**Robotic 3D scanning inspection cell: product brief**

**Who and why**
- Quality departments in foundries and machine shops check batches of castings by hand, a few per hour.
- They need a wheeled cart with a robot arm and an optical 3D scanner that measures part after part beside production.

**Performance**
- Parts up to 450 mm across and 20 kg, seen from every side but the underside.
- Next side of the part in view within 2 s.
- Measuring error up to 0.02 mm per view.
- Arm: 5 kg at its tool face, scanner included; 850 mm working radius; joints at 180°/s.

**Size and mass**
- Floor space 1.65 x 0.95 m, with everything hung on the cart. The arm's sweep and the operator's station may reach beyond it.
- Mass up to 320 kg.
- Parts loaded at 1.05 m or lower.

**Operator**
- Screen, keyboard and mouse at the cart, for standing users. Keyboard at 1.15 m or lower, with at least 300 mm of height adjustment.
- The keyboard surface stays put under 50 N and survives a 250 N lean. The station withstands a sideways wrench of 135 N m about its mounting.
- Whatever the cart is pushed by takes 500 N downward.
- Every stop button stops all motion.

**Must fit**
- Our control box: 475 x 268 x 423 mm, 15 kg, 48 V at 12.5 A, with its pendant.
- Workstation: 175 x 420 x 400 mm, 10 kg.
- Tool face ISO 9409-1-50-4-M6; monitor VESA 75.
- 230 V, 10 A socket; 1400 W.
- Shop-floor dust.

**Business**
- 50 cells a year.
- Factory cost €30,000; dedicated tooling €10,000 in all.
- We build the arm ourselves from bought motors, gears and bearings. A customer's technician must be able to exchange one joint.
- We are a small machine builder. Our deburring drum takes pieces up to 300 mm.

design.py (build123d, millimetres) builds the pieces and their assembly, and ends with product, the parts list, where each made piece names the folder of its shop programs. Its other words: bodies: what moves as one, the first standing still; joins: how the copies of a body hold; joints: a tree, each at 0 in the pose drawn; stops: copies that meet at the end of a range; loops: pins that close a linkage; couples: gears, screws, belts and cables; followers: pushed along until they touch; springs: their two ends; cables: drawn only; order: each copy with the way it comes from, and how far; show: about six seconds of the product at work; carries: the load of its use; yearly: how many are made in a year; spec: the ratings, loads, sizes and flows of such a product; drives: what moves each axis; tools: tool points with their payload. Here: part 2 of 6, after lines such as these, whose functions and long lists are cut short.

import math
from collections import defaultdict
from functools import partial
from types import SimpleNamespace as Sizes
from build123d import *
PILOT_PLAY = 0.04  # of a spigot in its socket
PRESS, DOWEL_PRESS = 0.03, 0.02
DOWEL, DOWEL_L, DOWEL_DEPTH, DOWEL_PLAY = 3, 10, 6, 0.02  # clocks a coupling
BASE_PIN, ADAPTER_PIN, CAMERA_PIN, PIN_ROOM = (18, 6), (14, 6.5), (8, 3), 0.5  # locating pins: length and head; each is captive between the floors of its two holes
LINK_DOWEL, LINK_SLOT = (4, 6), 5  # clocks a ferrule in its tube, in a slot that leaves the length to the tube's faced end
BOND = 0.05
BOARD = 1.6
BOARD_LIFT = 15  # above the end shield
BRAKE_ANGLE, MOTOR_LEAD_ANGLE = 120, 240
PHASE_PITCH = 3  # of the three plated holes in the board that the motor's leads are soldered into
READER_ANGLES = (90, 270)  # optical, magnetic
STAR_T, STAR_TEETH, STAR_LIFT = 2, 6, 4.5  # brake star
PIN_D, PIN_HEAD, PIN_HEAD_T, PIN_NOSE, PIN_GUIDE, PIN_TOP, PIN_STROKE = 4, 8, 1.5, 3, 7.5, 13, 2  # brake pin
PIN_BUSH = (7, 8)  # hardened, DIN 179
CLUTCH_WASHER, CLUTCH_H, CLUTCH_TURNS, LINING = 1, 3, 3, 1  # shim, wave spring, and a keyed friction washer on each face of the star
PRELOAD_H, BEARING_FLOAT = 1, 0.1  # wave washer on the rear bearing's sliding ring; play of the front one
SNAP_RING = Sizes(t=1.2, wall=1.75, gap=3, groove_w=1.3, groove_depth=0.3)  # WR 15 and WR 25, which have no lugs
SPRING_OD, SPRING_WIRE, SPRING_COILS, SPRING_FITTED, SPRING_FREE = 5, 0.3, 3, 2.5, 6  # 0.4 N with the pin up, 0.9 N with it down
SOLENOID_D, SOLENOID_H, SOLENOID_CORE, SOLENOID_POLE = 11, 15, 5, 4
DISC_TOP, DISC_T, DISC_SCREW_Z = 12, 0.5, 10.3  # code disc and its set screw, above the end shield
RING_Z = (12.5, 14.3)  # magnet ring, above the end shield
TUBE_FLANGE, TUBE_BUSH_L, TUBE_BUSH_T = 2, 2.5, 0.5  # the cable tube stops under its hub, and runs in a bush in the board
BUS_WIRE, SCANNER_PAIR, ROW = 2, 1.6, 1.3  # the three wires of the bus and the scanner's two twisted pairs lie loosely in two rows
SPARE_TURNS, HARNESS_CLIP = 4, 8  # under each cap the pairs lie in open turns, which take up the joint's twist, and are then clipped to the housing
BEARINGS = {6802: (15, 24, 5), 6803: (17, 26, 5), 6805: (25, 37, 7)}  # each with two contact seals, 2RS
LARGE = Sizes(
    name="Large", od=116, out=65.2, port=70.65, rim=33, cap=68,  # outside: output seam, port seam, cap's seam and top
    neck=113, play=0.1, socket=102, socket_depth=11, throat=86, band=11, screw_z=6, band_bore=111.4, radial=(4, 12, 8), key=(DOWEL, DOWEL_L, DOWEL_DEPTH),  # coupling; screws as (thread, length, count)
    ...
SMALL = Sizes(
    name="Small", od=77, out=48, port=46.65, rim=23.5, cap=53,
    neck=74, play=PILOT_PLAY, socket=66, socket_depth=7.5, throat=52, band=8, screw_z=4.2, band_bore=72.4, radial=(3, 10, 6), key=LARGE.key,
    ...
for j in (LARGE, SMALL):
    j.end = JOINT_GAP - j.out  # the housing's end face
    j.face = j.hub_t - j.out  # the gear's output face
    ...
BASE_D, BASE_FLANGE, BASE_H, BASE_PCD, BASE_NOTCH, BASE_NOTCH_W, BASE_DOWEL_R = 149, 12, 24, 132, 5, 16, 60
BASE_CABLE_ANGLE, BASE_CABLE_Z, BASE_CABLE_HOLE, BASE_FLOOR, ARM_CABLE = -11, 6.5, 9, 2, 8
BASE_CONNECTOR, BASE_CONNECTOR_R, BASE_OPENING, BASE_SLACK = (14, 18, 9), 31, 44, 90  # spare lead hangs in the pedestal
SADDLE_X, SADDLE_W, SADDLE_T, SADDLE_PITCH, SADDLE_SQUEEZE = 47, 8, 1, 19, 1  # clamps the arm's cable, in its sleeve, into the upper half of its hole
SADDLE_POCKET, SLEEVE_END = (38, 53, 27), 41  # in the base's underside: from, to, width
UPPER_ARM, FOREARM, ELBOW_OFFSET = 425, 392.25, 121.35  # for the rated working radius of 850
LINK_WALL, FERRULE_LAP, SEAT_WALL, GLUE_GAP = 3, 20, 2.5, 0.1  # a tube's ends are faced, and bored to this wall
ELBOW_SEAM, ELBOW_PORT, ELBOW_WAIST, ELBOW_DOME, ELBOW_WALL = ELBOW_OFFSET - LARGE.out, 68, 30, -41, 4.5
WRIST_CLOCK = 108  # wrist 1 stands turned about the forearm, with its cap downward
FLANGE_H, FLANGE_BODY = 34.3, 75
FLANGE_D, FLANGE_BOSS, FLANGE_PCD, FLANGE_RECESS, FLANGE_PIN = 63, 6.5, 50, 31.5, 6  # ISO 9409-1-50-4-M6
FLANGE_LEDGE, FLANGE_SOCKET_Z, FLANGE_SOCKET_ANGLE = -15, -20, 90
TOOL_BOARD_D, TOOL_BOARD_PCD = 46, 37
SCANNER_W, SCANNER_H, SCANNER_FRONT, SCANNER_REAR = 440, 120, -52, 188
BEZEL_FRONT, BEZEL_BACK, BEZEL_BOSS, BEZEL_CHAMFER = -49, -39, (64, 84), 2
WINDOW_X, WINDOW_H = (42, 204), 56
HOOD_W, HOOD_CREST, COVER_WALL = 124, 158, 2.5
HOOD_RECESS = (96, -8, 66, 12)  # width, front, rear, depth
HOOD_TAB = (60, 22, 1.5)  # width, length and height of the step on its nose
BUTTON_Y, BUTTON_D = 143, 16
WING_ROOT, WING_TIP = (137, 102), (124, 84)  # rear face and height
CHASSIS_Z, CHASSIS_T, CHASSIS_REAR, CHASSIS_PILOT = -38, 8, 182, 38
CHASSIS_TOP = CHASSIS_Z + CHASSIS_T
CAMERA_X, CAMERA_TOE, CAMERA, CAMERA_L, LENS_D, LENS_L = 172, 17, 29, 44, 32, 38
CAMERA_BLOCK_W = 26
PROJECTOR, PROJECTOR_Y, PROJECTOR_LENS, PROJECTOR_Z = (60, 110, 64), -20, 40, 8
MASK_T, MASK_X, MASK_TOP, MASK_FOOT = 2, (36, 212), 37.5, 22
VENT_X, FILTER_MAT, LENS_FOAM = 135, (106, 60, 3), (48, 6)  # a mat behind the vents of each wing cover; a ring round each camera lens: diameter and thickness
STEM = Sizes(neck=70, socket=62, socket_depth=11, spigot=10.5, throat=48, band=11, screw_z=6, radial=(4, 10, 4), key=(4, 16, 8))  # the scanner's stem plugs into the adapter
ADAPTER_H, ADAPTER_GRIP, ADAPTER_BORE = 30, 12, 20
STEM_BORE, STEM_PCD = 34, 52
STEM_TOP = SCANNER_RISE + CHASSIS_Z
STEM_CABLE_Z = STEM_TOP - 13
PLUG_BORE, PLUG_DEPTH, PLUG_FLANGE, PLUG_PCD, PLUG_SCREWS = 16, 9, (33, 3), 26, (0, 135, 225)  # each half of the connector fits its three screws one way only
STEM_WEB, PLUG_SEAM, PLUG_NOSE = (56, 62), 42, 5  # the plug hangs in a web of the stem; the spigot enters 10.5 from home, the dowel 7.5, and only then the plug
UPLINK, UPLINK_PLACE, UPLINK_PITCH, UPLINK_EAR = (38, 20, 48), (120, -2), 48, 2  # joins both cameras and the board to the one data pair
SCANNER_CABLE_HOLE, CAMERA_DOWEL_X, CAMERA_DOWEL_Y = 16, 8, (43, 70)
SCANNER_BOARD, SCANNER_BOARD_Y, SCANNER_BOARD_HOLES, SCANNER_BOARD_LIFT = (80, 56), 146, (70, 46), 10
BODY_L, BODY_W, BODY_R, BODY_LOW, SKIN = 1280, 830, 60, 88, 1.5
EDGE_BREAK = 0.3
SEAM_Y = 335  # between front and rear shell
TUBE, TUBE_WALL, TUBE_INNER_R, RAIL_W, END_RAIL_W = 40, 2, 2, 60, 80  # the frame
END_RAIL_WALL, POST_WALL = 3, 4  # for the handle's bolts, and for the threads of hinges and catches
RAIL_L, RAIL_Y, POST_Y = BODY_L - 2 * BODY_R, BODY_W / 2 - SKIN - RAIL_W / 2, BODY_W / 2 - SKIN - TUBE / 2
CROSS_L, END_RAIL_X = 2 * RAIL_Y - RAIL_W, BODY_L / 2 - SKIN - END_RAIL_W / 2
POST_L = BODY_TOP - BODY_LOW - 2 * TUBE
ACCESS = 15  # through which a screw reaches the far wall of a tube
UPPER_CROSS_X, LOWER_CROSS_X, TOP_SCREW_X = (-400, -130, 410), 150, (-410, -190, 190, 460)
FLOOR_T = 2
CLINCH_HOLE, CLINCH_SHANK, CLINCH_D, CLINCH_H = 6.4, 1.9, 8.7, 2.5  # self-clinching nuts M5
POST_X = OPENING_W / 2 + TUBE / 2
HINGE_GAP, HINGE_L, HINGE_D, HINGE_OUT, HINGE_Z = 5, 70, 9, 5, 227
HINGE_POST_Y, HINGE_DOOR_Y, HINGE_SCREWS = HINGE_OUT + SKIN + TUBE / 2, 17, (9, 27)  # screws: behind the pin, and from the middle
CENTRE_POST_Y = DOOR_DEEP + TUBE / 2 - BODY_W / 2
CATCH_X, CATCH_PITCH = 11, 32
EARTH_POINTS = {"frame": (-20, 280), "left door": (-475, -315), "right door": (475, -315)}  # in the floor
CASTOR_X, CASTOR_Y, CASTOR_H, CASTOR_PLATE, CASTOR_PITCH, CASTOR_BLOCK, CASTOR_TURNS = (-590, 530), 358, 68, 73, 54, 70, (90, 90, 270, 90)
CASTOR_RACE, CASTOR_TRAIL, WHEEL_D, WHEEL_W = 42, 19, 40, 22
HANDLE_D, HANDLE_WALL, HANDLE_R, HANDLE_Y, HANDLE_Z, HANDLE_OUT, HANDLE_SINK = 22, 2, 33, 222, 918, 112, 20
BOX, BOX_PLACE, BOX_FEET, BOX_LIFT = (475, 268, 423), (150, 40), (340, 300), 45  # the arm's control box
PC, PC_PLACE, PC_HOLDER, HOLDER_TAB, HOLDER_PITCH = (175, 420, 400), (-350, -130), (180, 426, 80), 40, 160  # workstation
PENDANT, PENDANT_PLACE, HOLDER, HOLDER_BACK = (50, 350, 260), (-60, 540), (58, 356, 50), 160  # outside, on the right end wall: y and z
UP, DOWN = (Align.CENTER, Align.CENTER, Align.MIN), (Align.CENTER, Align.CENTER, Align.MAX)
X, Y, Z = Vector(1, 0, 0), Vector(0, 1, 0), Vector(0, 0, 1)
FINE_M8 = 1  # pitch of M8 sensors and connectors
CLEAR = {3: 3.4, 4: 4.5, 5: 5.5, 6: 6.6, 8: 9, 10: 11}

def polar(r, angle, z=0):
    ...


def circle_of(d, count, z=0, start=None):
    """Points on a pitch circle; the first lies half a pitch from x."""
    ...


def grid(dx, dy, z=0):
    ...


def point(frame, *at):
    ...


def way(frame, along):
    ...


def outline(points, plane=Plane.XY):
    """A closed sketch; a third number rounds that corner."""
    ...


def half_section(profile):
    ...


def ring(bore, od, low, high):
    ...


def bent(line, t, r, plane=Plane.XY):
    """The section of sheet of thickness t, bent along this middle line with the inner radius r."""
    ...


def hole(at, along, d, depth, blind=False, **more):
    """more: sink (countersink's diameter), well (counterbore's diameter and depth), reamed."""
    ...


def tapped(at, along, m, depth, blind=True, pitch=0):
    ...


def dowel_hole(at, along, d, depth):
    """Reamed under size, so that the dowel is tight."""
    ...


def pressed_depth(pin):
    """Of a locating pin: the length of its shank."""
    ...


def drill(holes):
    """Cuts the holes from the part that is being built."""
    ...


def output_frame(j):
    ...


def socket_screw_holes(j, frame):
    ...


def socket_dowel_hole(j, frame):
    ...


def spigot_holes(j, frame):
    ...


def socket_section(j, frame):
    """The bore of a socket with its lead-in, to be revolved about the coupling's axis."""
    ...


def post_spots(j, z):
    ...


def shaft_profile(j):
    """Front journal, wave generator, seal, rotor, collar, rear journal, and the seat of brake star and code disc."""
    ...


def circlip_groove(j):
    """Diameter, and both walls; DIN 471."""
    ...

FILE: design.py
def snap_groove(j):
    """Diameter, and both walls. Its ring holds the shaft in the front bearing when the load drives the gear, and the wave generator thrusts toward the motor."""
    return BEARINGS[j.front][0] - 2 * SNAP_RING.groove_depth, j.snap_z, j.front_z


def make_rotor_shaft(j):
    with BuildPart() as part:
        revolve(half_section(shaft_profile(j)), Axis.Z)
        for groove, low, high in (snap_groove(j), circlip_groove(j)):
            revolve(ring(groove, j.od, low, high), Axis.Z, mode=Mode.SUBTRACT)
        with Locations((j.flat, 0, j.wave_top)):
            Box(j.drive_d, j.drive_d, j.out, align=(Align.MIN, Align.CENTER, Align.MAX), mode=Mode.SUBTRACT)  # the flat that drives the wave generator
        with Locations((j.key_flat, 0, j.clutch_z + CLUTCH_WASHER)):
            Box(j.drive_d, j.drive_d, j.out, align=(Align.MIN, Align.CENTER, Align.MIN), mode=Mode.SUBTRACT)  # the flat for friction washers and code disc
    return part.part


def hub_profile(j):
    """Spigot, shoulder and the pilot that holds the front bearing."""
    spigot, pilot, plate, bore = (j.socket - j.play) / 2, BEARINGS[j.front][1] / 2 - 0.01, j.face - j.hub_plate, j.tube_seat / 2
    return [(bore, plate, 0.5), (j.throat / 2, plate), (j.throat / 2, -j.out - j.spigot), (spigot, -j.out - j.spigot, 0.5), (spigot, -j.out), (j.hub_od / 2, -j.out), (j.hub_od / 2, j.face, 0.3),
            (pilot, j.face), (pilot, j.front_z, 0.3), (pilot - 2, j.front_z), (pilot - 2, j.face), (bore, j.face, 0.3)]


def hub_holes(j):
    m, _, count = j.hub_screws
    return spigot_holes(j, output_frame(j)) + [hole(p, Z, CLEAR[m], j.hub_plate) for p in circle_of(j.hub_pcd, count, j.face - j.hub_plate)]


def make_output_hub(j):
    with BuildPart() as part:
        revolve(half_section(hub_profile(j)), Axis.Z)
        drill(hub_holes(j))
    return part.part


def cable_tube_profile(j):
    """Flange and tight seat in the hub; a shoulder for the magnet ring, and the journal that runs in the board's bush."""
    plate, seat, journal, shoulder, top = j.face - j.hub_plate, (j.tube_seat + PRESS) / 2, j.journal / 2, j.top + RING_Z[0], j.tube_top
    return [(j.tube_id / 2, plate - TUBE_FLANGE, 1), (seat + 2, plate - TUBE_FLANGE, 0.3), (seat + 2, plate), (seat, plate), (seat, j.face - 0.5), (j.tube_od / 2, j.face), (j.tube_od / 2, shoulder),
            (journal, shoulder), (journal, top, 0.2), (j.tube_id / 2, top, 0.3)]


def make_cable_tube(j):
    with BuildPart() as part:
        revolve(half_section(cable_tube_profile(j)), Axis.Z)
    return part.part


def shield_profile(j):
    seat, width, pilot = BEARINGS[j.rear][1] + 0.02, BEARINGS[j.rear][2] + PRELOAD_H, (j.cavity - j.play) / 2
    return [(j.shield_id / 2, j.floor), (pilot, j.floor, 0.5), (pilot, j.floor + j.shield_t, 0.3), (j.shield_od / 2, j.floor + j.shield_t), (j.shield_od / 2, j.top, 1), (seat / 2 - 2, j.top),
            (seat / 2 - 2, j.roof + width), (seat / 2, j.roof + width), (seat / 2, j.roof, 0.4), (j.shield_id / 2, j.roof)]


def shield_holes(j):
    m, _, count = j.shield_screws
    roof = j.top - j.roof
    return ([hole(p, -Z, CLEAR[m], j.shield_t) for p in circle_of(j.shield_pcd, count, j.floor + j.shield_t)] + [tapped(p, -Z, 3, roof, False) for p in post_spots(j, j.top)]
            + [hole(polar(j.pin_r, BRAKE_ANGLE, j.top), -Z, PIN_BUSH[0] - DOWEL_PRESS, roof, reamed=True), hole(polar(j.coil_r, MOTOR_LEAD_ANGLE, j.top), -Z, j.lead_hole, roof)])


def make_end_shield(j):
    with BuildPart() as part:
        revolve(half_section(shield_profile(j)), Axis.Z)
        with Locations((j.shield_flat, 0, j.floor)):
            Box(j.od, j.od, j.shield_t, align=(Align.MIN, Align.CENTER, Align.MIN), mode=Mode.SUBTRACT)  # the cables pass here
        drill(shield_holes(j))
    return part.part


def star_outline(j):
    """A gap between two teeth faces the brake pin."""
    points = []
    for k in range(STAR_TEETH):
        angle = BRAKE_ANGLE + (k + 0.5) * 360 / STAR_TEETH
        for r, turn, round_ in ((j.star_r - 4, -9, 0.8), (j.star_r, -6, 0.5), (j.star_r, 6, 0.5), (j.star_r - 4, 9, 0.8)):
            points.append((*tuple(polar(r, angle + turn))[:2], round_))
    return points


def make_brake_star(j):
    with BuildPart() as part:
        extrude(outline(star_outline(j)), STAR_T)
        Hole(j.star_seat / 2)
    return part.part


def make_friction_washer(j):
    """Its flat keeps it turning with the shaft, so that the star slips on bronze and never on spring or circlip."""
    with BuildPart() as part:
        with BuildSketch(mode=Mode.PRIVATE) as bore:
            Circle(j.star_seat / 2 + 0.08)
            with Locations((j.key_flat + 0.1, 0)):
                Rectangle(j.star_seat, j.star_seat, align=(Align.MIN, Align.CENTER), mode=Mode.SUBTRACT)
        with BuildSketch():
            Circle(j.clutch_od / 2)
        extrude(amount=LINING)
        extrude(bore.sketch, LINING, mode=Mode.SUBTRACT)
    return part.part


def brake_pin_profile():
    stem, head = (PIN_D - 0.05) / 2, SPRING_FITTED + PIN_HEAD_T
    return [(0, -PIN_GUIDE), (stem, -PIN_GUIDE, 0.3), (stem, SPRING_FITTED), (PIN_HEAD / 2, SPRING_FITTED), (PIN_HEAD / 2, head, 0.2), (PIN_NOSE / 2, head), (PIN_NOSE / 2, PIN_TOP, 0.2), (0, PIN_TOP)]


def make_brake_pin():
    with BuildPart() as part:
        revolve(half_section(brake_pin_profile()), Axis.Z)
    return part.part


def make_brake_spring():
    with BuildPart() as part:
        revolve(ring(SPRING_OD - 2 * SPRING_WIRE, SPRING_OD, 0, SPRING_FITTED), Axis.Z)
    return part.part


def make_brake_solenoid():
    with BuildPart() as part:
        Cylinder(SOLENOID_D / 2, SOLENOID_H, align=UP)
        chamfer(part.edges().group_by(Axis.Z)[-1], 0.6)
        Cylinder(PIN_NOSE / 2 + 0.05, SOLENOID_POLE, align=UP, mode=Mode.SUBTRACT)
        revolve(ring(0, SOLENOID_CORE + 0.1, SOLENOID_POLE, SOLENOID_H - 1), Axis.Z, mode=Mode.SUBTRACT)
    return part.part


def make_brake_plunger():
    with BuildPart() as part:
        revolve(ring(0, PIN_NOSE, PIN_TOP - BOARD_LIFT - BOARD, SOLENOID_POLE), Axis.Z)
        revolve(ring(0, SOLENOID_CORE, SOLENOID_POLE, SOLENOID_H - 1 - PIN_STROKE), Axis.Z)
    return part.part


def code_disc_hole(j):
    return [tapped((j.star_seat / 2 + 2.5, 0, DISC_SCREW_Z), -X, 2, 2.7, False)]


def make_code_disc(j):
    low, r = circlip_groove(j)[2] + 0.1 - j.top, j.star_seat / 2
    with BuildPart() as part:
        revolve(half_section([(r, low), (r + 2.5, low), (r + 2.5, DISC_TOP - DISC_T), (j.disc_r, DISC_TOP - DISC_T), (j.disc_r, DISC_TOP), (r, DISC_TOP)]), Axis.Z)
        drill(code_disc_hole(j))
    return part.part


def make_harness_clip(j):
    """Its back sticks to the housing's wall, and the scanner's two pairs snap in from the front."""
    with BuildPart() as part:
        with BuildSketch():
            with Locations((j.drop, 0)):
                Rectangle(j.cavity, HARNESS_CLIP, align=(Align.MIN, Align.CENTER))
                Rectangle(2 * ROW, 0.75 * SCANNER_PAIR, mode=Mode.SUBTRACT)
            with Locations((j.drop + ROW, 0)):
                SlotOverall(2 * SCANNER_PAIR + 0.1, SCANNER_PAIR - 0.1, rotation=90, mode=Mode.SUBTRACT)
            Circle(j.cavity / 2, mode=Mode.INTERSECT)
        extrude(amount=-HARNESS_CLIP)
    return part.part


def make_magnet_ring(j):
    with BuildPart() as part:
        revolve(ring(j.journal + BOND, j.tube_od + 5, *RING_Z), Axis.Z)
    return part.part


def reader_spots(j):
    return list(zip((j.track_r, j.tube_od / 2 + 5), READER_ANGLES))


def make_encoder_reader():
    with BuildPart() as part:
        Box(4, 6, BOARD_LIFT - DISC_TOP - 0.7, align=DOWN)
    return part.part


def phase_spots(j):
    return [polar(j.coil_r, MOTOR_LEAD_ANGLE) + polar(k * PHASE_PITCH, MOTOR_LEAD_ANGLE + 90) for k in (-1, 0, 1)]


def drive_board_holes(j):
    """Centre and diameter: the cable tube's bush, brake plunger, standoffs, the motor's leads."""
    return [(Vector(), j.journal + 2 * TUBE_BUSH_T), (polar(j.pin_r, BRAKE_ANGLE), PIN_NOSE + 0.3)] + [(p, 3.2) for p in post_spots(j, 0)] + [(p, j.phase_hole) for p in phase_spots(j)]


def make_drive_board(j):
    with BuildPart() as part:
        with BuildSketch():
            Circle(j.board_d / 2)
            with Locations((j.drop - 3, 0)):
                Rectangle(j.board_d, j.board_d, align=(Align.MIN, Align.CENTER), mode=Mode.SUBTRACT)  # the cables pass here
            for centre, d in drive_board_holes(j):
                with Locations(centre):
                    Circle(d / 2, mode=Mode.SUBTRACT)
        extrude(amount=BOARD)
    return part.part


def ferrule_profile(j):
    """A link tube's end, in the coupling's frame."""
    spigot, lap, end = (j.socket - j.play) / 2, j.link_od / 2 - SEAT_WALL - GLUE_GAP, -j.flare - FERRULE_LAP
    shoulder = [(j.neck / 2, -3), (j.neck / 2, 0)] if j.neck > j.link_od else [(j.link_od / 2, 0)]
    return [(j.ferrule_bore / 2, end, 1), (lap, end, 0.8), (lap, -j.flare), (j.link_od / 2, -j.flare), *shoulder, (spigot, 0), (spigot, j.spigot, 0.5), (j.throat / 2, j.spigot, 0.5), (j.throat / 2, -2), (j.ferrule_bore / 2, -10)]


def ferrule_holes(j):
    lap = j.link_od / 2 - SEAT_WALL - GLUE_GAP
    return spigot_holes(j, Location()) + [hole((lap, 0, -j.flare - FERRULE_LAP / 2), -X, LINK_DOWEL[0] - DOWEL_PRESS, lap - j.ferrule_bore / 2 + 0.2, reamed=True)]


def make_ferrule(j):
    with BuildPart() as part:
        revolve(half_section(ferrule_profile(j)), Axis.Z)
        drill(ferrule_holes(j))
    return part.part


def link_length(j):
    return (UPPER_ARM - j.port if j is LARGE else FOREARM - ELBOW_PORT) - j.port - 2 * j.flare


def link_tube_profile(j):
    """Each end is faced, and bored for its ferrule."""
    r, length, deep = j.link_od / 2, link_length(j), FERRULE_LAP + 1
    end = [(r - LINK_WALL, deep + 0.5), (r - SEAT_WALL, deep), (r - SEAT_WALL, 0, 0.5), (r, 0)]
    return end + [(x, length - z, *rest) for x, z, *rest in end[::-1]]


def link_slots(j):
    """Angle and place of each dowel's slot; the angle between these two is the angle between the link's axes."""
    return (0, FERRULE_LAP / 2), (0 if j is LARGE else WRIST_CLOCK, link_length(j) - FERRULE_LAP / 2)


def link_slot(j, angle, z):
    with BuildSketch(Plane(polar(j.link_od / 2, angle, z), x_dir=Z, z_dir=polar(1, angle))) as slot:
        SlotOverall(LINK_SLOT, LINK_DOWEL[0] + DOWEL_PLAY)
    return slot.sketch


def make_link_tube(j):
    with BuildPart() as part:
        revolve(half_section(link_tube_profile(j)), Axis.Z)
        for angle, z in link_slots(j):
            extrude(link_slot(j, angle, z), -LINK_WALL, mode=Mode.SUBTRACT)
    return part.part


# ================================================================ base, elbow and tool flange
BASE_SOCKET = Pos(0, 0, BASE_H) * Rot(180, 0, 0)
BASE_ENTRY = Rot(0, 0, BASE_CABLE_ANGLE)
ELBOW_SOCKET = Pos(0, 0, ELBOW_SEAM) * Rot(180, 0, 0)
ELBOW_MOUTH = Location(Plane((ELBOW_PORT, 0, 0), x_dir=Z, z_dir=-X))
FLANGE_SOCKET = Pos(0, 0, -FLANGE_H)


def base_profile():
    floor = BASE_H - LARGE.socket_depth
    return [(BASE_OPENING / 2, 0, 0.5), (BASE_D / 2, 0, 0.5), (BASE_D / 2, BASE_FLANGE, 2), (LARGE.neck / 2, BASE_FLANGE), (LARGE.neck / 2, BASE_H), (LARGE.socket / 2, BASE_H, 0.5), (LARGE.socket / 2, floor),
            (LARGE.throat / 2, floor), (LARGE.throat / 2, BASE_FLOOR), (BASE_OPENING / 2, BASE_FLOOR, 0.5)]


def base_bolt_holes():
    return [hole(p, -Z, 8.5, BASE_FLANGE - BASE_NOTCH) for p in circle_of(BASE_PCD, 4, BASE_FLANGE - BASE_NOTCH)]


def base_dowel_holes():
    return [hole(p, Z, 8, BASE_PIN[1] + PIN_ROOM, True, reamed=True) for p in circle_of(2 * BASE_DOWEL_R, 2)]


def base_cable_hole():
    return [hole(polar(BASE_D / 2, BASE_CABLE_ANGLE, BASE_CABLE_Z), -polar(1, BASE_CABLE_ANGLE), BASE_CABLE_HOLE, (BASE_D - LARGE.throat) / 2 + 1)]


def saddle_spots(z):
    return [Vector(SADDLE_X, side * SADDLE_PITCH / 2, z) for side in (-1, 1)]


def saddle_screw_holes():
    return [tapped(point(BASE_ENTRY, p), Z, 3, BASE_H - LARGE.socket_depth - BASE_CABLE_Z, False) for p in saddle_spots(BASE_CABLE_Z)]


def saddle_pocket():
    near, far, wide = SADDLE_POCKET
    return BASE_ENTRY * outline([(x, y * wide / 2, 3.5) for x, y in ((near, -1), (far, -1), (far, 1), (near, 1))])


def make_arm_base():
    with BuildPart() as part:
        revolve(half_section(base_profile()), Axis.Z)
        with BuildSketch(Plane.XY.offset(BASE_FLANGE - BASE_NOTCH)):
            with PolarLocations(BASE_PCD / 2 + 10, 4, 45):
                SlotCenterToCenter(20, BASE_NOTCH_W)  # notches for the bolts
        extrude(amount=BASE_NOTCH, mode=Mode.SUBTRACT)
        extrude(saddle_pocket(), BASE_CABLE_Z, mode=Mode.SUBTRACT)
        drill(base_bolt_holes() + base_dowel_holes() + base_cable_hole() + saddle_screw_holes() + socket_screw_holes(LARGE, BASE_SOCKET) + socket_dowel_hole(LARGE, BASE_SOCKET))
    return part.part


def make_cable_sleeve():
    """It reaches through the base's wall, with y up; its waist is drawn as the saddle squeezes it."""
    bore, r, end, waist = ARM_CABLE / 2, BASE_CABLE_HOLE / 2 + 0.1, SLEEVE_END - BASE_D / 2, Plane.XY.offset(SADDLE_X - BASE_D / 2)
    with BuildPart() as part:
        revolve(half_section([(bore, end), (r, end, 0.3), (r, 0), (6, 0), (4.8, 10), (bore, 10)]), Axis.Z)
        with BuildSketch(waist):
            Circle(BASE_CABLE_HOLE / 2)
            with Locations((0, SADDLE_SQUEEZE)):
                Circle(bore, mode=Mode.SUBTRACT)
        extrude(amount=SADDLE_W / 2 + 1, both=True)
        with BuildSketch(waist):
            Rectangle(3 * r, 2 * r, align=(Align.CENTER, Align.MAX))
            with Locations((0, SADDLE_SQUEEZE)):
                Circle(BASE_CABLE_HOLE / 2, mode=Mode.SUBTRACT)
        extrude(amount=SADDLE_W / 2, both=True, mode=Mode.SUBTRACT)
    return part.part


def make_cable_saddle():
    """Its ears lie under z = 0, and its bow is shallower than the sleeve."""
    r = BASE_CABLE_HOLE / 2
    with BuildPart() as part:
        with BuildSketch(Plane.YZ.offset(SADDLE_X)):
            Rectangle(SADDLE_PITCH + 6, SADDLE_T, align=(Align.CENTER, Align.MAX))
            with Locations((0, SADDLE_SQUEEZE)):
                Circle(r + SADDLE_T)
                Circle(r, mode=Mode.SUBTRACT)
            Rectangle(2 * SADDLE_PITCH, 2 * r, align=(Align.CENTER, Align.MIN), mode=Mode.SUBTRACT)
        extrude(amount=SADDLE_W / 2, both=True)
        drill([hole(p, -Z, CLEAR[3], SADDLE_T) for p in saddle_spots(0)])
    return part.part


def make_base_connector():
    with BuildPart() as part:
        Box(*BASE_CONNECTOR, align=UP)
        chamfer(part.edges().filter_by(Axis.Z), 1.5)
    return part.part


def elbow_section(wall, top):
    """Half of the dome, with the points at its open end."""
    r = LARGE.od / 2 - wall
    with BuildSketch(Plane.XZ) as section:
        with Locations((0, ELBOW_WAIST)):
            Ellipse(ELBOW_WAIST - ELBOW_DOME - wall, r, rotation=90)
            Rectangle(2 * r, 4 * r, align=(Align.MAX, Align.CENTER), mode=Mode.SUBTRACT)
            Rectangle(2 * r, 2 * r, align=(Align.MIN, Align.MIN), mode=Mode.SUBTRACT)
        Polygon((0, ELBOW_WAIST), (r, ELBOW_WAIST), *top, (0, top[-1][1]), align=None)
    return section.sketch


def elbow_outside(stock=0):
    step = ELBOW_SEAM - LARGE.band
    with BuildPart() as part:
        revolve(elbow_section(0, [(LARGE.od / 2, step - 1.5), (LARGE.neck / 2, step), (LARGE.neck / 2, ELBOW_SEAM + stock)]), Axis.Z)
        with BuildSketch(Plane.YZ):
            Circle(SMALL.neck / 2)
        extrude(amount=ELBOW_PORT + stock)
    return part.part


def elbow_inside(past=0):
    with BuildPart() as part:
        revolve(elbow_section(ELBOW_WALL, [(LARGE.throat / 2, ELBOW_WAIST + 7), (LARGE.throat / 2, ELBOW_SEAM + past)]), Axis.Z)
        revolve(outline([(0, 0), (0, SMALL.neck / 2 - 5), (40, SMALL.neck / 2 - 5), (52, SMALL.throat / 2), (ELBOW_PORT + past, SMALL.throat / 2), (ELBOW_PORT + past, 0)]), Axis.X)
    return part.part


def make_elbow():
    with BuildPart() as part:
        add(elbow_outside())
        add(elbow_inside(), mode=Mode.SUBTRACT)
        for j, frame, axis in ((LARGE, ELBOW_SOCKET, Axis.Z), (SMALL, ELBOW_MOUTH, Axis.X)):
            revolve(socket_section(j, frame), axis, mode=Mode.SUBTRACT)
            drill(socket_screw_holes(j, frame) + socket_dowel_hole(j, frame))
    return part.part


def flange_profile():
    j, floor = SMALL, SMALL.socket_depth - FLANGE_H
    return [(j.socket / 2, -FLANGE_H, 0.5), (j.neck / 2, -FLANGE_H), (j.neck / 2, j.band - FLANGE_H), (FLANGE_BODY / 2, j.band - FLANGE_H), (FLANGE_BODY / 2, -FLANGE_BOSS, 1.5), (FLANGE_D / 2, -FLANGE_BOSS),
            (FLANGE_D / 2, 0, 0.5), (FLANGE_RECESS / 2, 0, 0.5), (FLANGE_RECESS / 2, -FLANGE_BOSS), (5, -FLANGE_BOSS), (5, FLANGE_LEDGE + 2), (14, FLANGE_LEDGE + 2), (14, FLANGE_LEDGE), (j.throat / 2, FLANGE_LEDGE),
            (j.throat / 2, floor), (j.socket / 2, floor)]


def tool_board_spots(z):
    return circle_of(TOOL_BOARD_PCD, 2, z, 0)


def flange_holes():
    face = [tapped(p, -Z, 6, 9.6) for p in circle_of(FLANGE_PCD, 4)] + [hole(polar(FLANGE_PCD / 2, 90), -Z, FLANGE_PIN, ADAPTER_PIN[1] + PIN_ROOM, True, reamed=True)]
    socket = tapped(polar(FLANGE_BODY / 2, FLANGE_SOCKET_ANGLE, FLANGE_SOCKET_Z), -polar(1, FLANGE_SOCKET_ANGLE), 8, (FLANGE_BODY - SMALL.throat) / 2 + 0.5, False, FINE_M8)
    return face + [socket] + [tapped(p, Z, 3, 5.5) for p in tool_board_spots(FLANGE_LEDGE)] + socket_screw_holes(SMALL, FLANGE_SOCKET) + socket_dowel_hole(SMALL, FLANGE_SOCKET)


def make_tool_flange():
    with BuildPart() as part:
        revolve(half_section(flange_profile()), Axis.Z)
        drill(flange_holes())
    return part.part


def make_tool_socket():
    with BuildPart() as part:
        revolve(half_section([(0, -10), (4, -10, 0.4), (4, 0), (5, 0), (5, 2), (4, 2), (4, 8, 0.3), (2.8, 8), (2.8, 2), (0, 2)]), Axis.Z)
        with Locations((0, 0, 2)):
            with PolarLocations(1.8, 8):
                Cylinder(0.3, 4, align=UP)
    return part.part


def make_tool_board():
    with BuildPart() as part:
        Cylinder(TOOL_BOARD_D / 2, BOARD, align=UP)
        Hole(4)
        with Locations(*tool_board_spots(BOARD)):
            Hole(1.6)
    return part.part


# ================================================================ the scanner
CAMERA_FRAMES = [Pos(side * CAMERA_X, BEZEL_FRONT + 7, 0) * Rot(0, 0, -side * CAMERA_TOE) for side in (-1, 1)]  # at the front of each lens
CAMERA_SCREWS, CAMERA_BLOCK_SCREWS = (LENS_L + 9, LENS_L + 25), (38, 76)  # behind the lens's front
PROJECTOR_FEET = [Vector(x, y, CHASSIS_TOP) for x in (-24, 24) for y in (PROJECTOR_Y - 8, PROJECTOR_Y + PROJECTOR[1] + 8)]
MASK_SCREW_X, MASK_SCREW_Z, MASK_SCREW_Y = (72, 132), 33.5, BEZEL_BACK + 15
WING_SCREWS, TRAY_SCREWS, HOOD_SCREWS = ((84, 0), (84, 105)), ((48, 0),), ((50, 108), (50, 170))  # to each side
SCANNER_CABLE_Y = 113
UPLINK_FEET, UPLINK_FRAME = circle_of(UPLINK_PITCH, 2, 0, 0), Pos(*UPLINK_PLACE, CHASSIS_TOP)
UPLINK_PORTS = {"supply": (-12, 16), "data": (-12, 19), "board": (-4, 26), "left camera": (4, 22), "right camera": (12, 22)}  # x and z in its rear face
SCANNER_SOCKETS = {"uplink": (0, -16), "left camera": (-21, -16), "right camera": (21, -16), "projector": (0, 1), "left fan": (-30, 1), "right fan": (30, 1), "button": (0, 20)}  # on the board


def both_sides(spots, z):
    return [Vector(side * x, y, z) for side in (-1, 1) for x, y in spots]


STEM_SOCKET = Pos(0, 0, ADAPTER_H) * Rot(180, 0, 0)
ADAPTER_FLOOR = ADAPTER_H - STEM.socket_depth


def plug_screws(z):
    return [polar(PLUG_PCD / 2, angle, z) for angle in PLUG_SCREWS]


def adapter_profile():
    pilot, core, step = (FLANGE_RECESS - PILOT_PLAY) / 2, PLUG_BORE / 2, ADAPTER_FLOOR - PLUG_DEPTH
    return [(ADAPTER_BORE / 2, -4), (pilot, -4, 0.5), (pilot, 0), (STEM.neck / 2, 0, 2), (STEM.neck / 2, ADAPTER_H), (STEM.socket / 2, ADAPTER_H, 0.5), (STEM.socket / 2, ADAPTER_FLOOR),
            (core, ADAPTER_FLOOR, 0.5), (core, step), (ADAPTER_BORE / 2, step)]


def adapter_holes():
    bolts = [hole(p, -Z, CLEAR[6], ADAPTER_FLOOR, well=(10.5, ADAPTER_FLOOR - ADAPTER_GRIP)) for p in circle_of(FLANGE_PCD, 4, ADAPTER_FLOOR)]
    socket = [tapped(p, -Z, 3, 6) for p in plug_screws(ADAPTER_FLOOR)]
    return bolts + socket + [dowel_hole(polar(FLANGE_PCD / 2, 90), Z, FLANGE_PIN, pressed_depth(ADAPTER_PIN))] + socket_dowel_hole(STEM, STEM_SOCKET) + socket_screw_holes(STEM, STEM_SOCKET)


def make_scanner_adapter():
    with BuildPart() as part:
        revolve(half_section(adapter_profile()), Axis.Z)
        drill(adapter_holes())
    return part.part


def make_scanner_socket():
    r, seam, (flange, t) = PLUG_BORE / 2 - 0.05, PLUG_SEAM - ADAPTER_FLOOR, PLUG_FLANGE
    with BuildPart() as part:
        revolve(half_section([(0, -PLUG_DEPTH), (r, -PLUG_DEPTH, 0.8), (r, 0), (flange / 2, 0), (flange / 2, t), (r, t), (r, seam), (6, seam, 1), (6, seam - PLUG_NOSE - 0.5), (0, seam - PLUG_NOSE - 0.5)]), Axis.Z)
        drill([hole(p, Z, CLEAR[3], t) for p in plug_screws(0)])
    return part.part


def make_scanner_plug():
    r, (low, high), (flange, t) = PLUG_BORE / 2 - 0.05, STEM_WEB, PLUG_FLANGE
    with BuildPart() as part:
        revolve(half_section([(0, PLUG_SEAM - PLUG_NOSE), (5.9, PLUG_SEAM - PLUG_NOSE, 0.8), (5.9, PLUG_SEAM + 0.5), (r, PLUG_SEAM + 0.5), (r, low - t), (flange / 2, low - t), (flange / 2, low), (r, low),
                              (r, high, 0.8), (0, high)]), Axis.Z)
        drill([hole(p, -Z, CLEAR[3], t) for p in plug_screws(low)])
    return part.part


def stem_profile():
    spigot, pilot, low, core = (STEM.socket - PILOT_PLAY) / 2, (CHASSIS_PILOT - PILOT_PLAY) / 2, ADAPTER_H - STEM.spigot, PLUG_BORE / 2
    return [(STEM.throat / 2, low, 0.5), (spigot, low, 0.5), (spigot, ADAPTER_H), (STEM.neck / 2, ADAPTER_H), (STEM.neck / 2, STEM_TOP, 0.5), (pilot, STEM_TOP), (pilot, STEM_TOP + 3, 0.5),
            (STEM_BORE / 2, STEM_TOP + 3), (STEM_BORE / 2, STEM_WEB[1]), (core, STEM_WEB[1]), (core, STEM_WEB[0], 0.5), (STEM.throat / 2, STEM_WEB[0])]


def stem_holes():
    cable = hole((0, STEM.neck / 2, STEM_CABLE_Z), -Y, SCANNER_CABLE_HOLE, (STEM.neck - STEM_BORE) / 2 + 2.5)
    plug = [tapped(p, Z, 3, STEM_WEB[1] - STEM_WEB[0], False) for p in plug_screws(STEM_WEB[0])]
    return [tapped(p, -Z, 5, 9) for p in circle_of(STEM_PCD, 4, STEM_TOP)] + [cable] + plug + spigot_holes(STEM, STEM_SOCKET)


def make_scanner_stem():
    with BuildPart() as part:
        revolve(half_section(stem_profile()), Axis.Z)
        drill(stem_holes())
    return part.part


def chassis_outline():
    half = [(SCANNER_W / 2 - 6, BEZEL_BACK), (SCANNER_W / 2 - 6, 52, 6), (105, 118, 6), (HOOD_W / 2 - 5, 118, 6), (HOOD_W / 2 - 5, CHASSIS_REAR, 6)]
    return half + [(-x, *rest) for x, *rest in half[::-1]]


def chassis_windows():
    wing = [(40, 12, 6), (162, 12, 6), (162, 62, 6), (106, 96, 6), (40, 96, 6)]
    middle = [[(-26, front, 6), (26, front, 6), (26, rear, 6), (-26, rear, 6)] for front, rear in ((40, 88), (130, 170))]
    return [wing, [(-x, y, r) for x, y, r in wing], *middle]


def camera_dowels(side, z):
    """Two on one diagonal hold the camera on its block (1), two on the other the block on the chassis (-1)."""
    return [Vector(side * sign * CAMERA_DOWEL_X, y, z) for sign, y in zip((1, -1), CAMERA_DOWEL_Y)]


def chassis_holes():
    top = lambda p: Vector(p.X, p.Y, CHASSIS_TOP)
    clear = lambda p, d, **more: hole(top(p), -Z, d, CHASSIS_T, **more)
    thread = lambda p, m: tapped(top(p), -Z, m, CHASSIS_T, False)
    return ([clear(p, CLEAR[5], well=(9.5, 5.2)) for p in circle_of(STEM_PCD, 4)] + [hole(point(frame, 0, y, CHASSIS_Z), Z, CLEAR[4], CHASSIS_T, well=(8, 4.2)) for frame in CAMERA_FRAMES for y in CAMERA_BLOCK_SCREWS]
            + [clear(p, CLEAR[3]) for p in both_sides(HOOD_SCREWS, 0)] + [thread(p, 4) for p in PROJECTOR_FEET]
            + [clear(point(frame, p), DOWEL - DOWEL_PRESS, reamed=True) for frame in CAMERA_FRAMES for p in camera_dowels(-1, 0)]
            + [thread(p, 3) for p in both_sides(WING_SCREWS + TRAY_SCREWS + tuple((x, MASK_SCREW_Y) for x in MASK_SCREW_X), 0)] + [thread(p + Y * SCANNER_BOARD_Y, 3) for p in grid(*SCANNER_BOARD_HOLES)]
            + [thread(point(UPLINK_FRAME, p), 3) for p in UPLINK_FEET])


def make_scanner_chassis():
    with BuildPart() as part:
        extrude(outline(chassis_outline(), Plane.XY.offset(CHASSIS_Z)), CHASSIS_T)
        for window in chassis_windows():
            extrude(outline(window, Plane.XY.offset(CHASSIS_Z)), CHASSIS_T, mode=Mode.SUBTRACT)
        Hole(CHASSIS_PILOT / 2)  # for the stem's pilot
        with Locations((0, SCANNER_CABLE_Y, 0)):
            Hole(SCANNER_CABLE_HOLE / 2)
        drill(chassis_holes())
    return part.part


def bezel_outline():
    half = [(45, -SCANNER_H / 2, 20), (78, 1 - WING_ROOT[1] / 2, 20), (SCANNER_W / 2, -WING_TIP[1] / 2, 4), (SCANNER_W / 2, WING_TIP[1] / 2, 4), (HOOD_W / 2, WING_ROOT[1] / 2, 20)]
    return half + [(-x, z, r) for x, z, r in half[::-1]]

def bezel_windows():
    return [[(side * x, z * WINDOW_H / 2, 3.5) for x, z in ((WINDOW_X[0], -1), (WINDOW_X[1], -1), (WINDOW_X[1], 1), (WINDOW_X[0], 1))] for side in (-1, 1)]


def bezel_holes():
    return [tapped((side * x, BEZEL_BACK, MASK_SCREW_Z), -Y, 3, 5.5) for side in (-1, 1) for x in MASK_SCREW_X]


def make_scanner_bezel():
    back, front = Plane.XZ.offset(-BEZEL_BACK), Plane.XZ.offset(-BEZEL_FRONT)
    with BuildPart() as part:
        extrude(outline(bezel_outline(), back), BEZEL_BACK - BEZEL_FRONT)
        for window in bezel_windows():
            extrude(outline(window, back), BEZEL_BACK - BEZEL_FRONT, mode=Mode.SUBTRACT)
        chamfer(part.faces().sort_by(Axis.Y)[0].edges(), BEZEL_CHAMFER)
        with BuildSketch(front):
            RectangleRounded(*BEZEL_BOSS, 3)
        extrude(amount=BEZEL_FRONT - SCANNER_FRONT)
        drill(bezel_holes() + [hole((0, SCANNER_FRONT, PROJECTOR_Z), Y, PROJECTOR_LENS + 2, BEZEL_BACK - SCANNER_FRONT)])
        boss, *_, rear = part.faces().filter_by(Plane.XZ).sort_by(Axis.Y)
        chamfer(boss.edges() + rear.outer_wire().edges(), EDGE_BREAK)
    return part.part


def mask_line():
    return [(BEZEL_BACK + MASK_T / 2, MASK_TOP), (BEZEL_BACK + MASK_T / 2, CHASSIS_TOP + MASK_T / 2), (BEZEL_BACK + MASK_FOOT, CHASSIS_TOP + MASK_T / 2)]


def mask_holes(side):
    return ([hole((side * x, BEZEL_BACK, MASK_SCREW_Z), Y, CLEAR[3], MASK_T) for x in MASK_SCREW_X] + [hole((side * x, MASK_SCREW_Y, CHASSIS_TOP), Z, CLEAR[3], MASK_T) for x in MASK_SCREW_X]
            + [hole((side * (CAMERA_X + 1), BEZEL_BACK, 0), Y, LENS_D + 5, MASK_T)])


def window_mask(side):
    """Black behind a window; it also ties the bezel to the chassis."""
    with BuildPart() as part:
        extrude(bent(mask_line(), MASK_T, MASK_T, Plane.YZ.offset(side * MASK_X[0])), MASK_X[1] - MASK_X[0], dir=side * X)
        drill(mask_holes(side))
    return part.part


def make_left_mask():
    return window_mask(-1)


def make_right_mask():
    return window_mask(1)


LENS_FOAM_FRAMES = [Pos(side * (CAMERA_X + 1), BEZEL_BACK + MASK_T, 0) * Rot(0, 90 - 90 * side, 0) for side in (-1, 1)]  # on the back of each mask


def make_lens_foam():
    """With y to the rear, and drawn as it sits on the right lens; the left one is turned over."""
    lens = LENS_FOAM_FRAMES[1].inverse() * CAMERA_FRAMES[1]
    with BuildPart() as part:
        with BuildSketch(Plane.XZ):
            Circle(LENS_FOAM[0] / 2)
        extrude(amount=-LENS_FOAM[1])
        drill([hole(lens.position, way(lens, Y), LENS_D, LENS_L)])
    return part.part


def camera_block_holes():
    tall = -CAMERA / 2 - CHASSIS_TOP
    return ([hole((0, y, CHASSIS_TOP), Z, CLEAR[3], tall, well=(6, tall - 6)) for y in CAMERA_SCREWS] + [tapped((0, y, CHASSIS_TOP), Z, 4, 9.5) for y in CAMERA_BLOCK_SCREWS]
            + [hole(p, Z, DOWEL + DOWEL_PLAY, 5, True, reamed=True) for p in camera_dowels(-1, CHASSIS_TOP)] + [dowel_hole(p, -Z, DOWEL, pressed_depth(CAMERA_PIN)) for p in camera_dowels(1, -CAMERA / 2)])


def camera_block_outline():
    w, front = CAMERA_BLOCK_W / 2, CAMERA_BLOCK_SCREWS[0] - 6
    return [(-w, front, 3), (w, front, 3), (w, CAMERA_BLOCK_SCREWS[1] + 7, 3), (-w, CAMERA_BLOCK_SCREWS[1] + 7, 3)]


def make_camera_block():
    with BuildPart() as part:
        extrude(outline(camera_block_outline(), Plane.XY.offset(CHASSIS_TOP)), -CAMERA / 2 - CHASSIS_TOP)
        drill(camera_block_holes())
    return part.part


def camera_holes():
    return [tapped((0, y, -CAMERA / 2), Z, 3, 5) for y in CAMERA_SCREWS] + [hole(p, Z, DOWEL + DOWEL_PLAY, CAMERA_PIN[1] + PIN_ROOM, True) for p in camera_dowels(1, -CAMERA / 2)]


def make_camera():
    with BuildPart() as part:
        with BuildSketch(Plane.XZ.offset(-LENS_L)):
            RectangleRounded(CAMERA, CAMERA, 2)
        extrude(amount=-CAMERA_L)
        with Locations((0, LENS_L + CAMERA_L, 0)):
            Box(13, 12, 6, mode=Mode.SUBTRACT)  # sockets for Ethernet, and for supply and trigger
        drill(camera_holes())
    return part.part


def make_camera_lens():
    r = LENS_D / 2
    with BuildPart() as part:
        revolve(outline([(0, 1.5), (r - 4, 3), (r - 3, 0), (r, 0), (r, 10), (r - 1.5, 10), (r - 1.5, 13), (r, 13), (r, 22), (r - 2, 22), (r - 2, LENS_L), (0, LENS_L)]), Axis.Y)
    return part.part


def make_projector():
    w, l, h = PROJECTOR
    with BuildPart() as part:
        with Locations((0, PROJECTOR_Y + l / 2, CHASSIS_TOP)):
            Box(w, l, h, align=UP)
            Box(w - 4, l + 28, 4, align=UP)
        with BuildSketch(Plane.XZ.offset(-PROJECTOR_Y)):
            with Locations((0, PROJECTOR_Z)):
                Circle(PROJECTOR_LENS / 2 + 0.5)
        extrude(amount=PROJECTOR_Y - BEZEL_FRONT - 2)
        drill([hole(p, Z, CLEAR[4], 4) for p in PROJECTOR_FEET])
    return part.part


def make_projector_lens():
    with BuildPart() as part:
        revolve(outline([(0, 2), (PROJECTOR_LENS / 2, 2), (PROJECTOR_LENS / 2, -1), (12, -2.4, 30), (0, -2.8)]), Axis.Y)
    return part.part


def make_heat_sink():
    with BuildPart() as part:
        Box(50, 46, 17, align=UP)
        with Locations((0, 0, 4)):
            with GridLocations(0, 5.5, 1, 8):
                Box(50, 3.5, 13, align=UP, mode=Mode.SUBTRACT)
    return part.part


def fan(side, deep):
    """Frame, hub and blades of an axial fan."""
    with BuildPart() as part:
        with BuildSketch():
            RectangleRounded(side, side, side / 12)
            Circle(0.47 * side, mode=Mode.SUBTRACT)
            Circle(0.25 * side)
        extrude(amount=deep)
        Box(side - 1, side / 12, deep / 6, align=UP)
        with PolarLocations(0.33 * side, 7):
            with Locations(Location((0, 0, 0.6 * deep), (35, 0, 0))):
                Box(0.22 * side, 0.9 * deep, deep / 12)
    return part.part


def make_scanner_fan():
    return fan(40, 10)


def make_uplink():
    with BuildPart() as part:
        Box(*UPLINK, align=UP)
        fillet(part.edges().filter_by(Axis.Z), 1.5)
        Box(UPLINK_PITCH + 8, UPLINK[1] - 8, UPLINK_EAR, align=UP)
        drill([hole(p, Z, CLEAR[3], UPLINK_EAR) for p in UPLINK_FEET])
    return part.part


def make_scanner_board():
    with BuildPart() as part:
        Box(*SCANNER_BOARD, BOARD, align=UP)
        with Locations(*grid(*SCANNER_BOARD_HOLES, BOARD)):
            Hole(1.6)
    return part.part


def wing_sections(side, wall):
    sections = []
    for x, (rear, high) in ((HOOD_W / 2 + 0.3 - wall, WING_ROOT), (SCANNER_W / 2 - wall, WING_TIP)):
        front, back, z, r = BEZEL_BACK + 0.2 - wall, rear - wall, high / 2 - wall, 6 - wall
        sections.append(outline([(front, -z), (back, -z, r), (back, z, r), (front, z)], Plane.YZ.offset(side * x)))
    return sections


def wing_cover(side):
    feet = [Vector(side * x, y, CHASSIS_Z) for x, y in WING_SCREWS]
    with BuildPart() as room:
        loft(wing_sections(side, COVER_WALL), ruled=True)
        with Locations(*feet):
            Cylinder(5.5, 20, align=DOWN, mode=Mode.SUBTRACT)
    with BuildPart() as part:
        loft(wing_sections(side, 0), ruled=True)
        fillet(part.faces().sort_by(Axis(Vector(), side * X))[-1].edges().sort_by(Axis.Y)[1:], 3)
        add(room.part, mode=Mode.SUBTRACT)
        drill([hole(p - Z * 20, Z, CLEAR[3], 20, well=(6.6, 17)) for p in feet])
        with BuildSketch(Plane.XZ.offset(-WING_ROOT[0])):
            with Locations((side * VENT_X, 0)):
                with GridLocations(9, 0, 11, 1):
                    SlotOverall(50, 4, rotation=90)  # vents
        extrude(amount=20, mode=Mode.SUBTRACT)
    return part.part


def make_left_wing_cover():
    return wing_cover(-1)


def make_right_wing_cover():
    return wing_cover(1)


def vent_frame(side):
    """On the inside of a wing cover's rear wall, in the middle of its vents, with z inward."""
    root, tip = [Vector(side * (x - COVER_WALL), rear - COVER_WALL, 0) for x, rear in ((HOOD_W / 2 + 0.3, WING_ROOT[0]), (SCANNER_W / 2, WING_TIP[0]))]
    wall = tip - root
    return Location(Plane(root + wall * ((VENT_X - abs(root.X)) / abs(wall.X)), x_dir=wall, z_dir=wall.cross(Z) * side))


def make_filter_mat():
    with BuildPart() as part:
        Box(*FILTER_MAT, align=UP)
    return part.part


def make_scanner_hood():
    top, w, (recess_w, near, far, deep) = SCANNER_H / 2, COVER_WALL, HOOD_RECESS
    front, seam = BEZEL_BACK + 0.2, CHASSIS_TOP + 0.2
    with BuildPart() as part:
        extrude(outline([(front, seam), (SCANNER_REAR, seam), (SCANNER_REAR, 0, 10), (HOOD_CREST, top, 4), (front + 20, top, 20), (front, WING_ROOT[1] / 2 + 1)], Plane.YZ), HOOD_W / 2, both=True)
        fillet(part.edges().filter_by(lambda e: abs(e.center().X) > 1 and e.center().Z > seam + 1 and e.center().Y > front + 1), 3)
        tab_w, tab_l, tab_h = HOOD_TAB
        extrude(outline([(front, WING_ROOT[1] / 2), (front + tab_l, WING_ROOT[1] / 2), (front + tab_l, top + tab_h), (front + 3, top + tab_h, 2)], Plane.YZ), tab_w / 2, both=True)
        extrude(outline([(front, seam), (SCANNER_REAR - w, seam), (SCANNER_REAR - w, -0.6), (HOOD_CREST - 1.6, top - w), (front + 20, top - w), (front, WING_ROOT[1] / 2 - 2)], Plane.YZ), HOOD_W / 2 - w, both=True, mode=Mode.SUBTRACT)
        extrude(outline([(front, seam), (WING_ROOT[0] - 8, seam), (WING_ROOT[0] - 8, 44), (front, 44)], Plane.YZ), HOOD_W, both=True, mode=Mode.SUBTRACT)  # open toward the wings
        with Locations((0, (near + far) / 2, top - 1)):
            Box(recess_w + 2 * w, far - near + 2 * w, deep + w - 1, align=DOWN)
        with BuildSketch(Plane.XY.offset(top)):
            with Locations((0, (near + far) / 2)):
                RectangleRounded(recess_w, far - near, 3)
        extrude(amount=-deep, mode=Mode.SUBTRACT)
        with Locations(*both_sides(HOOD_SCREWS, CHASSIS_TOP)):
            Cylinder(4, top - 1 - CHASSIS_TOP, align=UP)
        extrude(outline([(SCANNER_REAR, 0), (SCANNER_REAR, top), (HOOD_CREST, top)], Plane.YZ), HOOD_W, both=True, mode=Mode.SUBTRACT)  # the rear bosses end in the slope
        drill([hole(p, Z, 2.3, 12) for p in both_sides(HOOD_SCREWS, CHASSIS_TOP)] + [hole((0, BUTTON_Y, top), -Z, BUTTON_D + 0.3, w)])
    return part.part


def make_scanner_pan():
    low, w, front = -SCANNER_H / 2, COVER_WALL, BEZEL_BACK + 0.2
    feet = both_sides(TRAY_SCREWS + HOOD_SCREWS, CHASSIS_Z)
    with BuildPart() as part:
        with Locations((0, (front + SCANNER_REAR) / 2, low)):
            Box(HOOD_W, SCANNER_REAR - front, CHASSIS_TOP - low, align=UP)
        fillet(part.edges().filter_by(lambda e: e.center().Z < CHASSIS_TOP - 1 and e.center().Y > front + 1), 3)
        with Locations((0, (front + SCANNER_REAR) / 2 - w, low + w)):
            Box(HOOD_W - 2 * w, SCANNER_REAR - front, SCANNER_H, align=UP, mode=Mode.SUBTRACT)
        extrude(outline([(front, CHASSIS_Z - 4), (WING_ROOT[0] - 8, CHASSIS_Z - 4), (WING_ROOT[0] - 8, 0), (front, 0)], Plane.YZ), HOOD_W, both=True, mode=Mode.SUBTRACT)
        with Locations(*feet):
            Cylinder(5.5, CHASSIS_Z - low - 1, align=DOWN)
        drill([hole((p.X, p.Y, low), Z, CLEAR[3], CHASSIS_Z - low, well=(6.6, CHASSIS_Z - low - 3)) for p in feet] + [hole((0, 0, low), Z, STEM.neck + 1, w)])
    return part.part


def make_scanner_button():
    with BuildPart() as part:
        Cylinder(BUTTON_D / 2, 18, align=DOWN)
        for side, high in ((BUTTON_D + 3, 2), (BUTTON_D - 1, 3)):  # frame and key
            with BuildSketch():
                RectangleRounded(side, side, 2)
            extrude(amount=high)
    return part.part


# ================================================================ the cabinet
def box_section(w, h, plane, wall):
    with BuildSketch(plane) as section:
        RectangleRounded(w, h, TUBE_INNER_R + wall)
        RectangleRounded(w - 2 * wall, h - 2 * wall, TUBE_INNER_R, mode=Mode.SUBTRACT)
    return section.sketch


def long_rail_holes():
    """The wide holes underneath lie open to the hand, and are countersunk."""
    return [hole((x, 0, side * TUBE / 2), -side * Z, d, TUBE_WALL + 1, sink=sink) for x in TOP_SCREW_X for side, d, sink in ((1, CLEAR[8], 0), (-1, ACCESS, ACCESS + 1))]


def end_rail_holes():
    return [hole((side * END_RAIL_W / 2, y, 0), -side * X, d, END_RAIL_WALL + 1) for y in (-HANDLE_Y, HANDLE_Y) for side, d in ((-1, CLEAR[8]), (1, ACCESS))]


def door_post_holes():
    return [tapped((-TUBE / 2, 0, z - dz), X, 4, POST_WALL + 0.5, False) for z in (-HINGE_Z, HINGE_Z) for dz in HINGE_SCREWS]


def centre_post_holes():
    return [tapped((p.X, -TUBE / 2, p.Y), Y, 3, POST_WALL + 0.5, False) for p in grid(2 * CATCH_X, CATCH_PITCH)]


def frame_tube(w, h, length, plane, holes=(), wall=TUBE_WALL):
    with BuildPart() as part:
        extrude(box_section(w, h, plane, wall), length / 2, both=True)
        if holes:
            drill(holes)
    return part.part


def make_long_rail():
    """Its ends stand open in the cabinet's corners."""
    with BuildPart() as part:
        add(frame_tube(RAIL_W, TUBE, RAIL_L, Plane.YZ, long_rail_holes()))
        chamfer(part.faces().filter_by(Plane.YZ).edges(), EDGE_BREAK)
    return part.part


def make_end_rail():
    return frame_tube(TUBE, END_RAIL_W, CROSS_L, Plane.ZX, end_rail_holes(), END_RAIL_WALL)


def make_cross_rail():
    return frame_tube(TUBE, TUBE, CROSS_L, Plane.ZX)


def make_door_post():
    return frame_tube(TUBE, TUBE, POST_L, Plane.XY, door_post_holes(), POST_WALL)


def make_rear_post():
    return frame_tube(TUBE, TUBE, POST_L, Plane.XY)


def make_centre_post():
    return frame_tube(TUBE, TUBE, POST_L, Plane.XY, centre_post_holes(), POST_WALL)


def castor_block_holes():
    return [tapped(p, Z, 6, 11.5) for p in grid(CASTOR_PITCH, CASTOR_PITCH)]


def make_castor_block():
    with BuildPart() as part:
        Box(CASTOR_BLOCK, CASTOR_BLOCK, BODY_LOW - CASTOR_H, align=UP)
        drill(castor_block_holes())
    return part.part


def make_castor_plate():
    with BuildPart() as part:
        with BuildSketch(Plane.XY.offset(CASTOR_H)):
            RectangleRounded(CASTOR_PLATE, CASTOR_PLATE, 8)
        extrude(amount=-6)
        revolve(outline([(0, CASTOR_RACE), (17, CASTOR_RACE), (24, CASTOR_H - 12), (24, CASTOR_H - 6), (0, CASTOR_H - 6)], Plane.XZ), Axis.Z)  # swivel bearing
        with Locations(*grid(CASTOR_PITCH, CASTOR_PITCH, CASTOR_H)):
            Hole(CLEAR[6] / 2, 6)
    return part.part


CASTOR_AXLE = Location((CASTOR_TRAIL, 0, WHEEL_D / 2 + 0.5), (90, 0, 0))  # the levelling foot has just taken the weight


def make_castor_fork():
    with BuildPart() as part:
        extrude(outline([(-34, 12, 3), (27, 12, 7), (27, 27, 7), (14, CASTOR_RACE), (-16, CASTOR_RACE)], Plane.XZ), WHEEL_W / 2 + 5, both=True)
        with Locations(CASTOR_AXLE):
            Cylinder(WHEEL_D / 2 + 0.6, WHEEL_W + 1, mode=Mode.SUBTRACT)
            Cylinder(4, WHEEL_W + 15)
        with Locations((-CASTOR_TRAIL - 3, 0, 0)):
            Cone(20, 15, 12, align=UP)
    return part.part


def make_castor_wheel():
    with BuildPart() as part:
        revolve(half_section([(4.05, -WHEEL_W / 2), (WHEEL_D / 2, -WHEEL_W / 2, 2), (WHEEL_D / 2, WHEEL_W / 2, 2), (4.05, WHEEL_W / 2)]), Axis.Z)
    return part.part


def floor_outline():
    x, y, r, gap = BODY_L / 2 - SKIN - 1, BODY_W / 2 - SKIN - 1, BODY_R - SKIN - 1, TUBE / 2 + 0.5
    notch = lambda at, side, deep: [(at + side * gap, side * y), (at + side * gap, side * deep), (at - side * gap, side * deep), (at - side * gap, side * y)]
    inner = POST_Y - gap
    return ([(-x, -y, r)] + notch(-POST_X, -1, inner) + notch(0, -1, -CENTRE_POST_Y - gap) + notch(POST_X, -1, inner) + [(x, -y, r), (x, y, r)]
            + notch(POST_X, 1, inner) + notch(-POST_X, 1, inner) + [(-x, y, r)])


BOX_SCREWS = [p + Vector(*BOX_PLACE) for p in grid(*BOX_FEET)]
HOLDER_SCREWS = [Vector(*PC_PLACE) + Y * side * HOLDER_PITCH / 2 for side in (-1, 1)]
PENDANT_HOLDER = Pos((BODY_L + HOLDER[0]) / 2, *PENDANT_PLACE)
PENDANT_SCREWS = [Vector(-HOLDER[0] / 2, side * HOLDER_PITCH / 2, HOLDER_BACK - 20) for side in (-1, 1)]


def floor_holes():
    return [hole(p, Z, CLINCH_HOLE, FLOOR_T) for p in BOX_SCREWS + HOLDER_SCREWS + list(EARTH_POINTS.values())]


def make_floor():
    with BuildPart() as part:
        extrude(outline(floor_outline()), FLOOR_T)
        drill(floor_holes())
    return part.part


def shell_line(side):
    x, y = (BODY_L - SKIN) / 2, side * (BODY_W - SKIN) / 2
    return [(side * x, SEAM_Y), (side * x, y), (-side * x, y), (-side * x, SEAM_Y)]
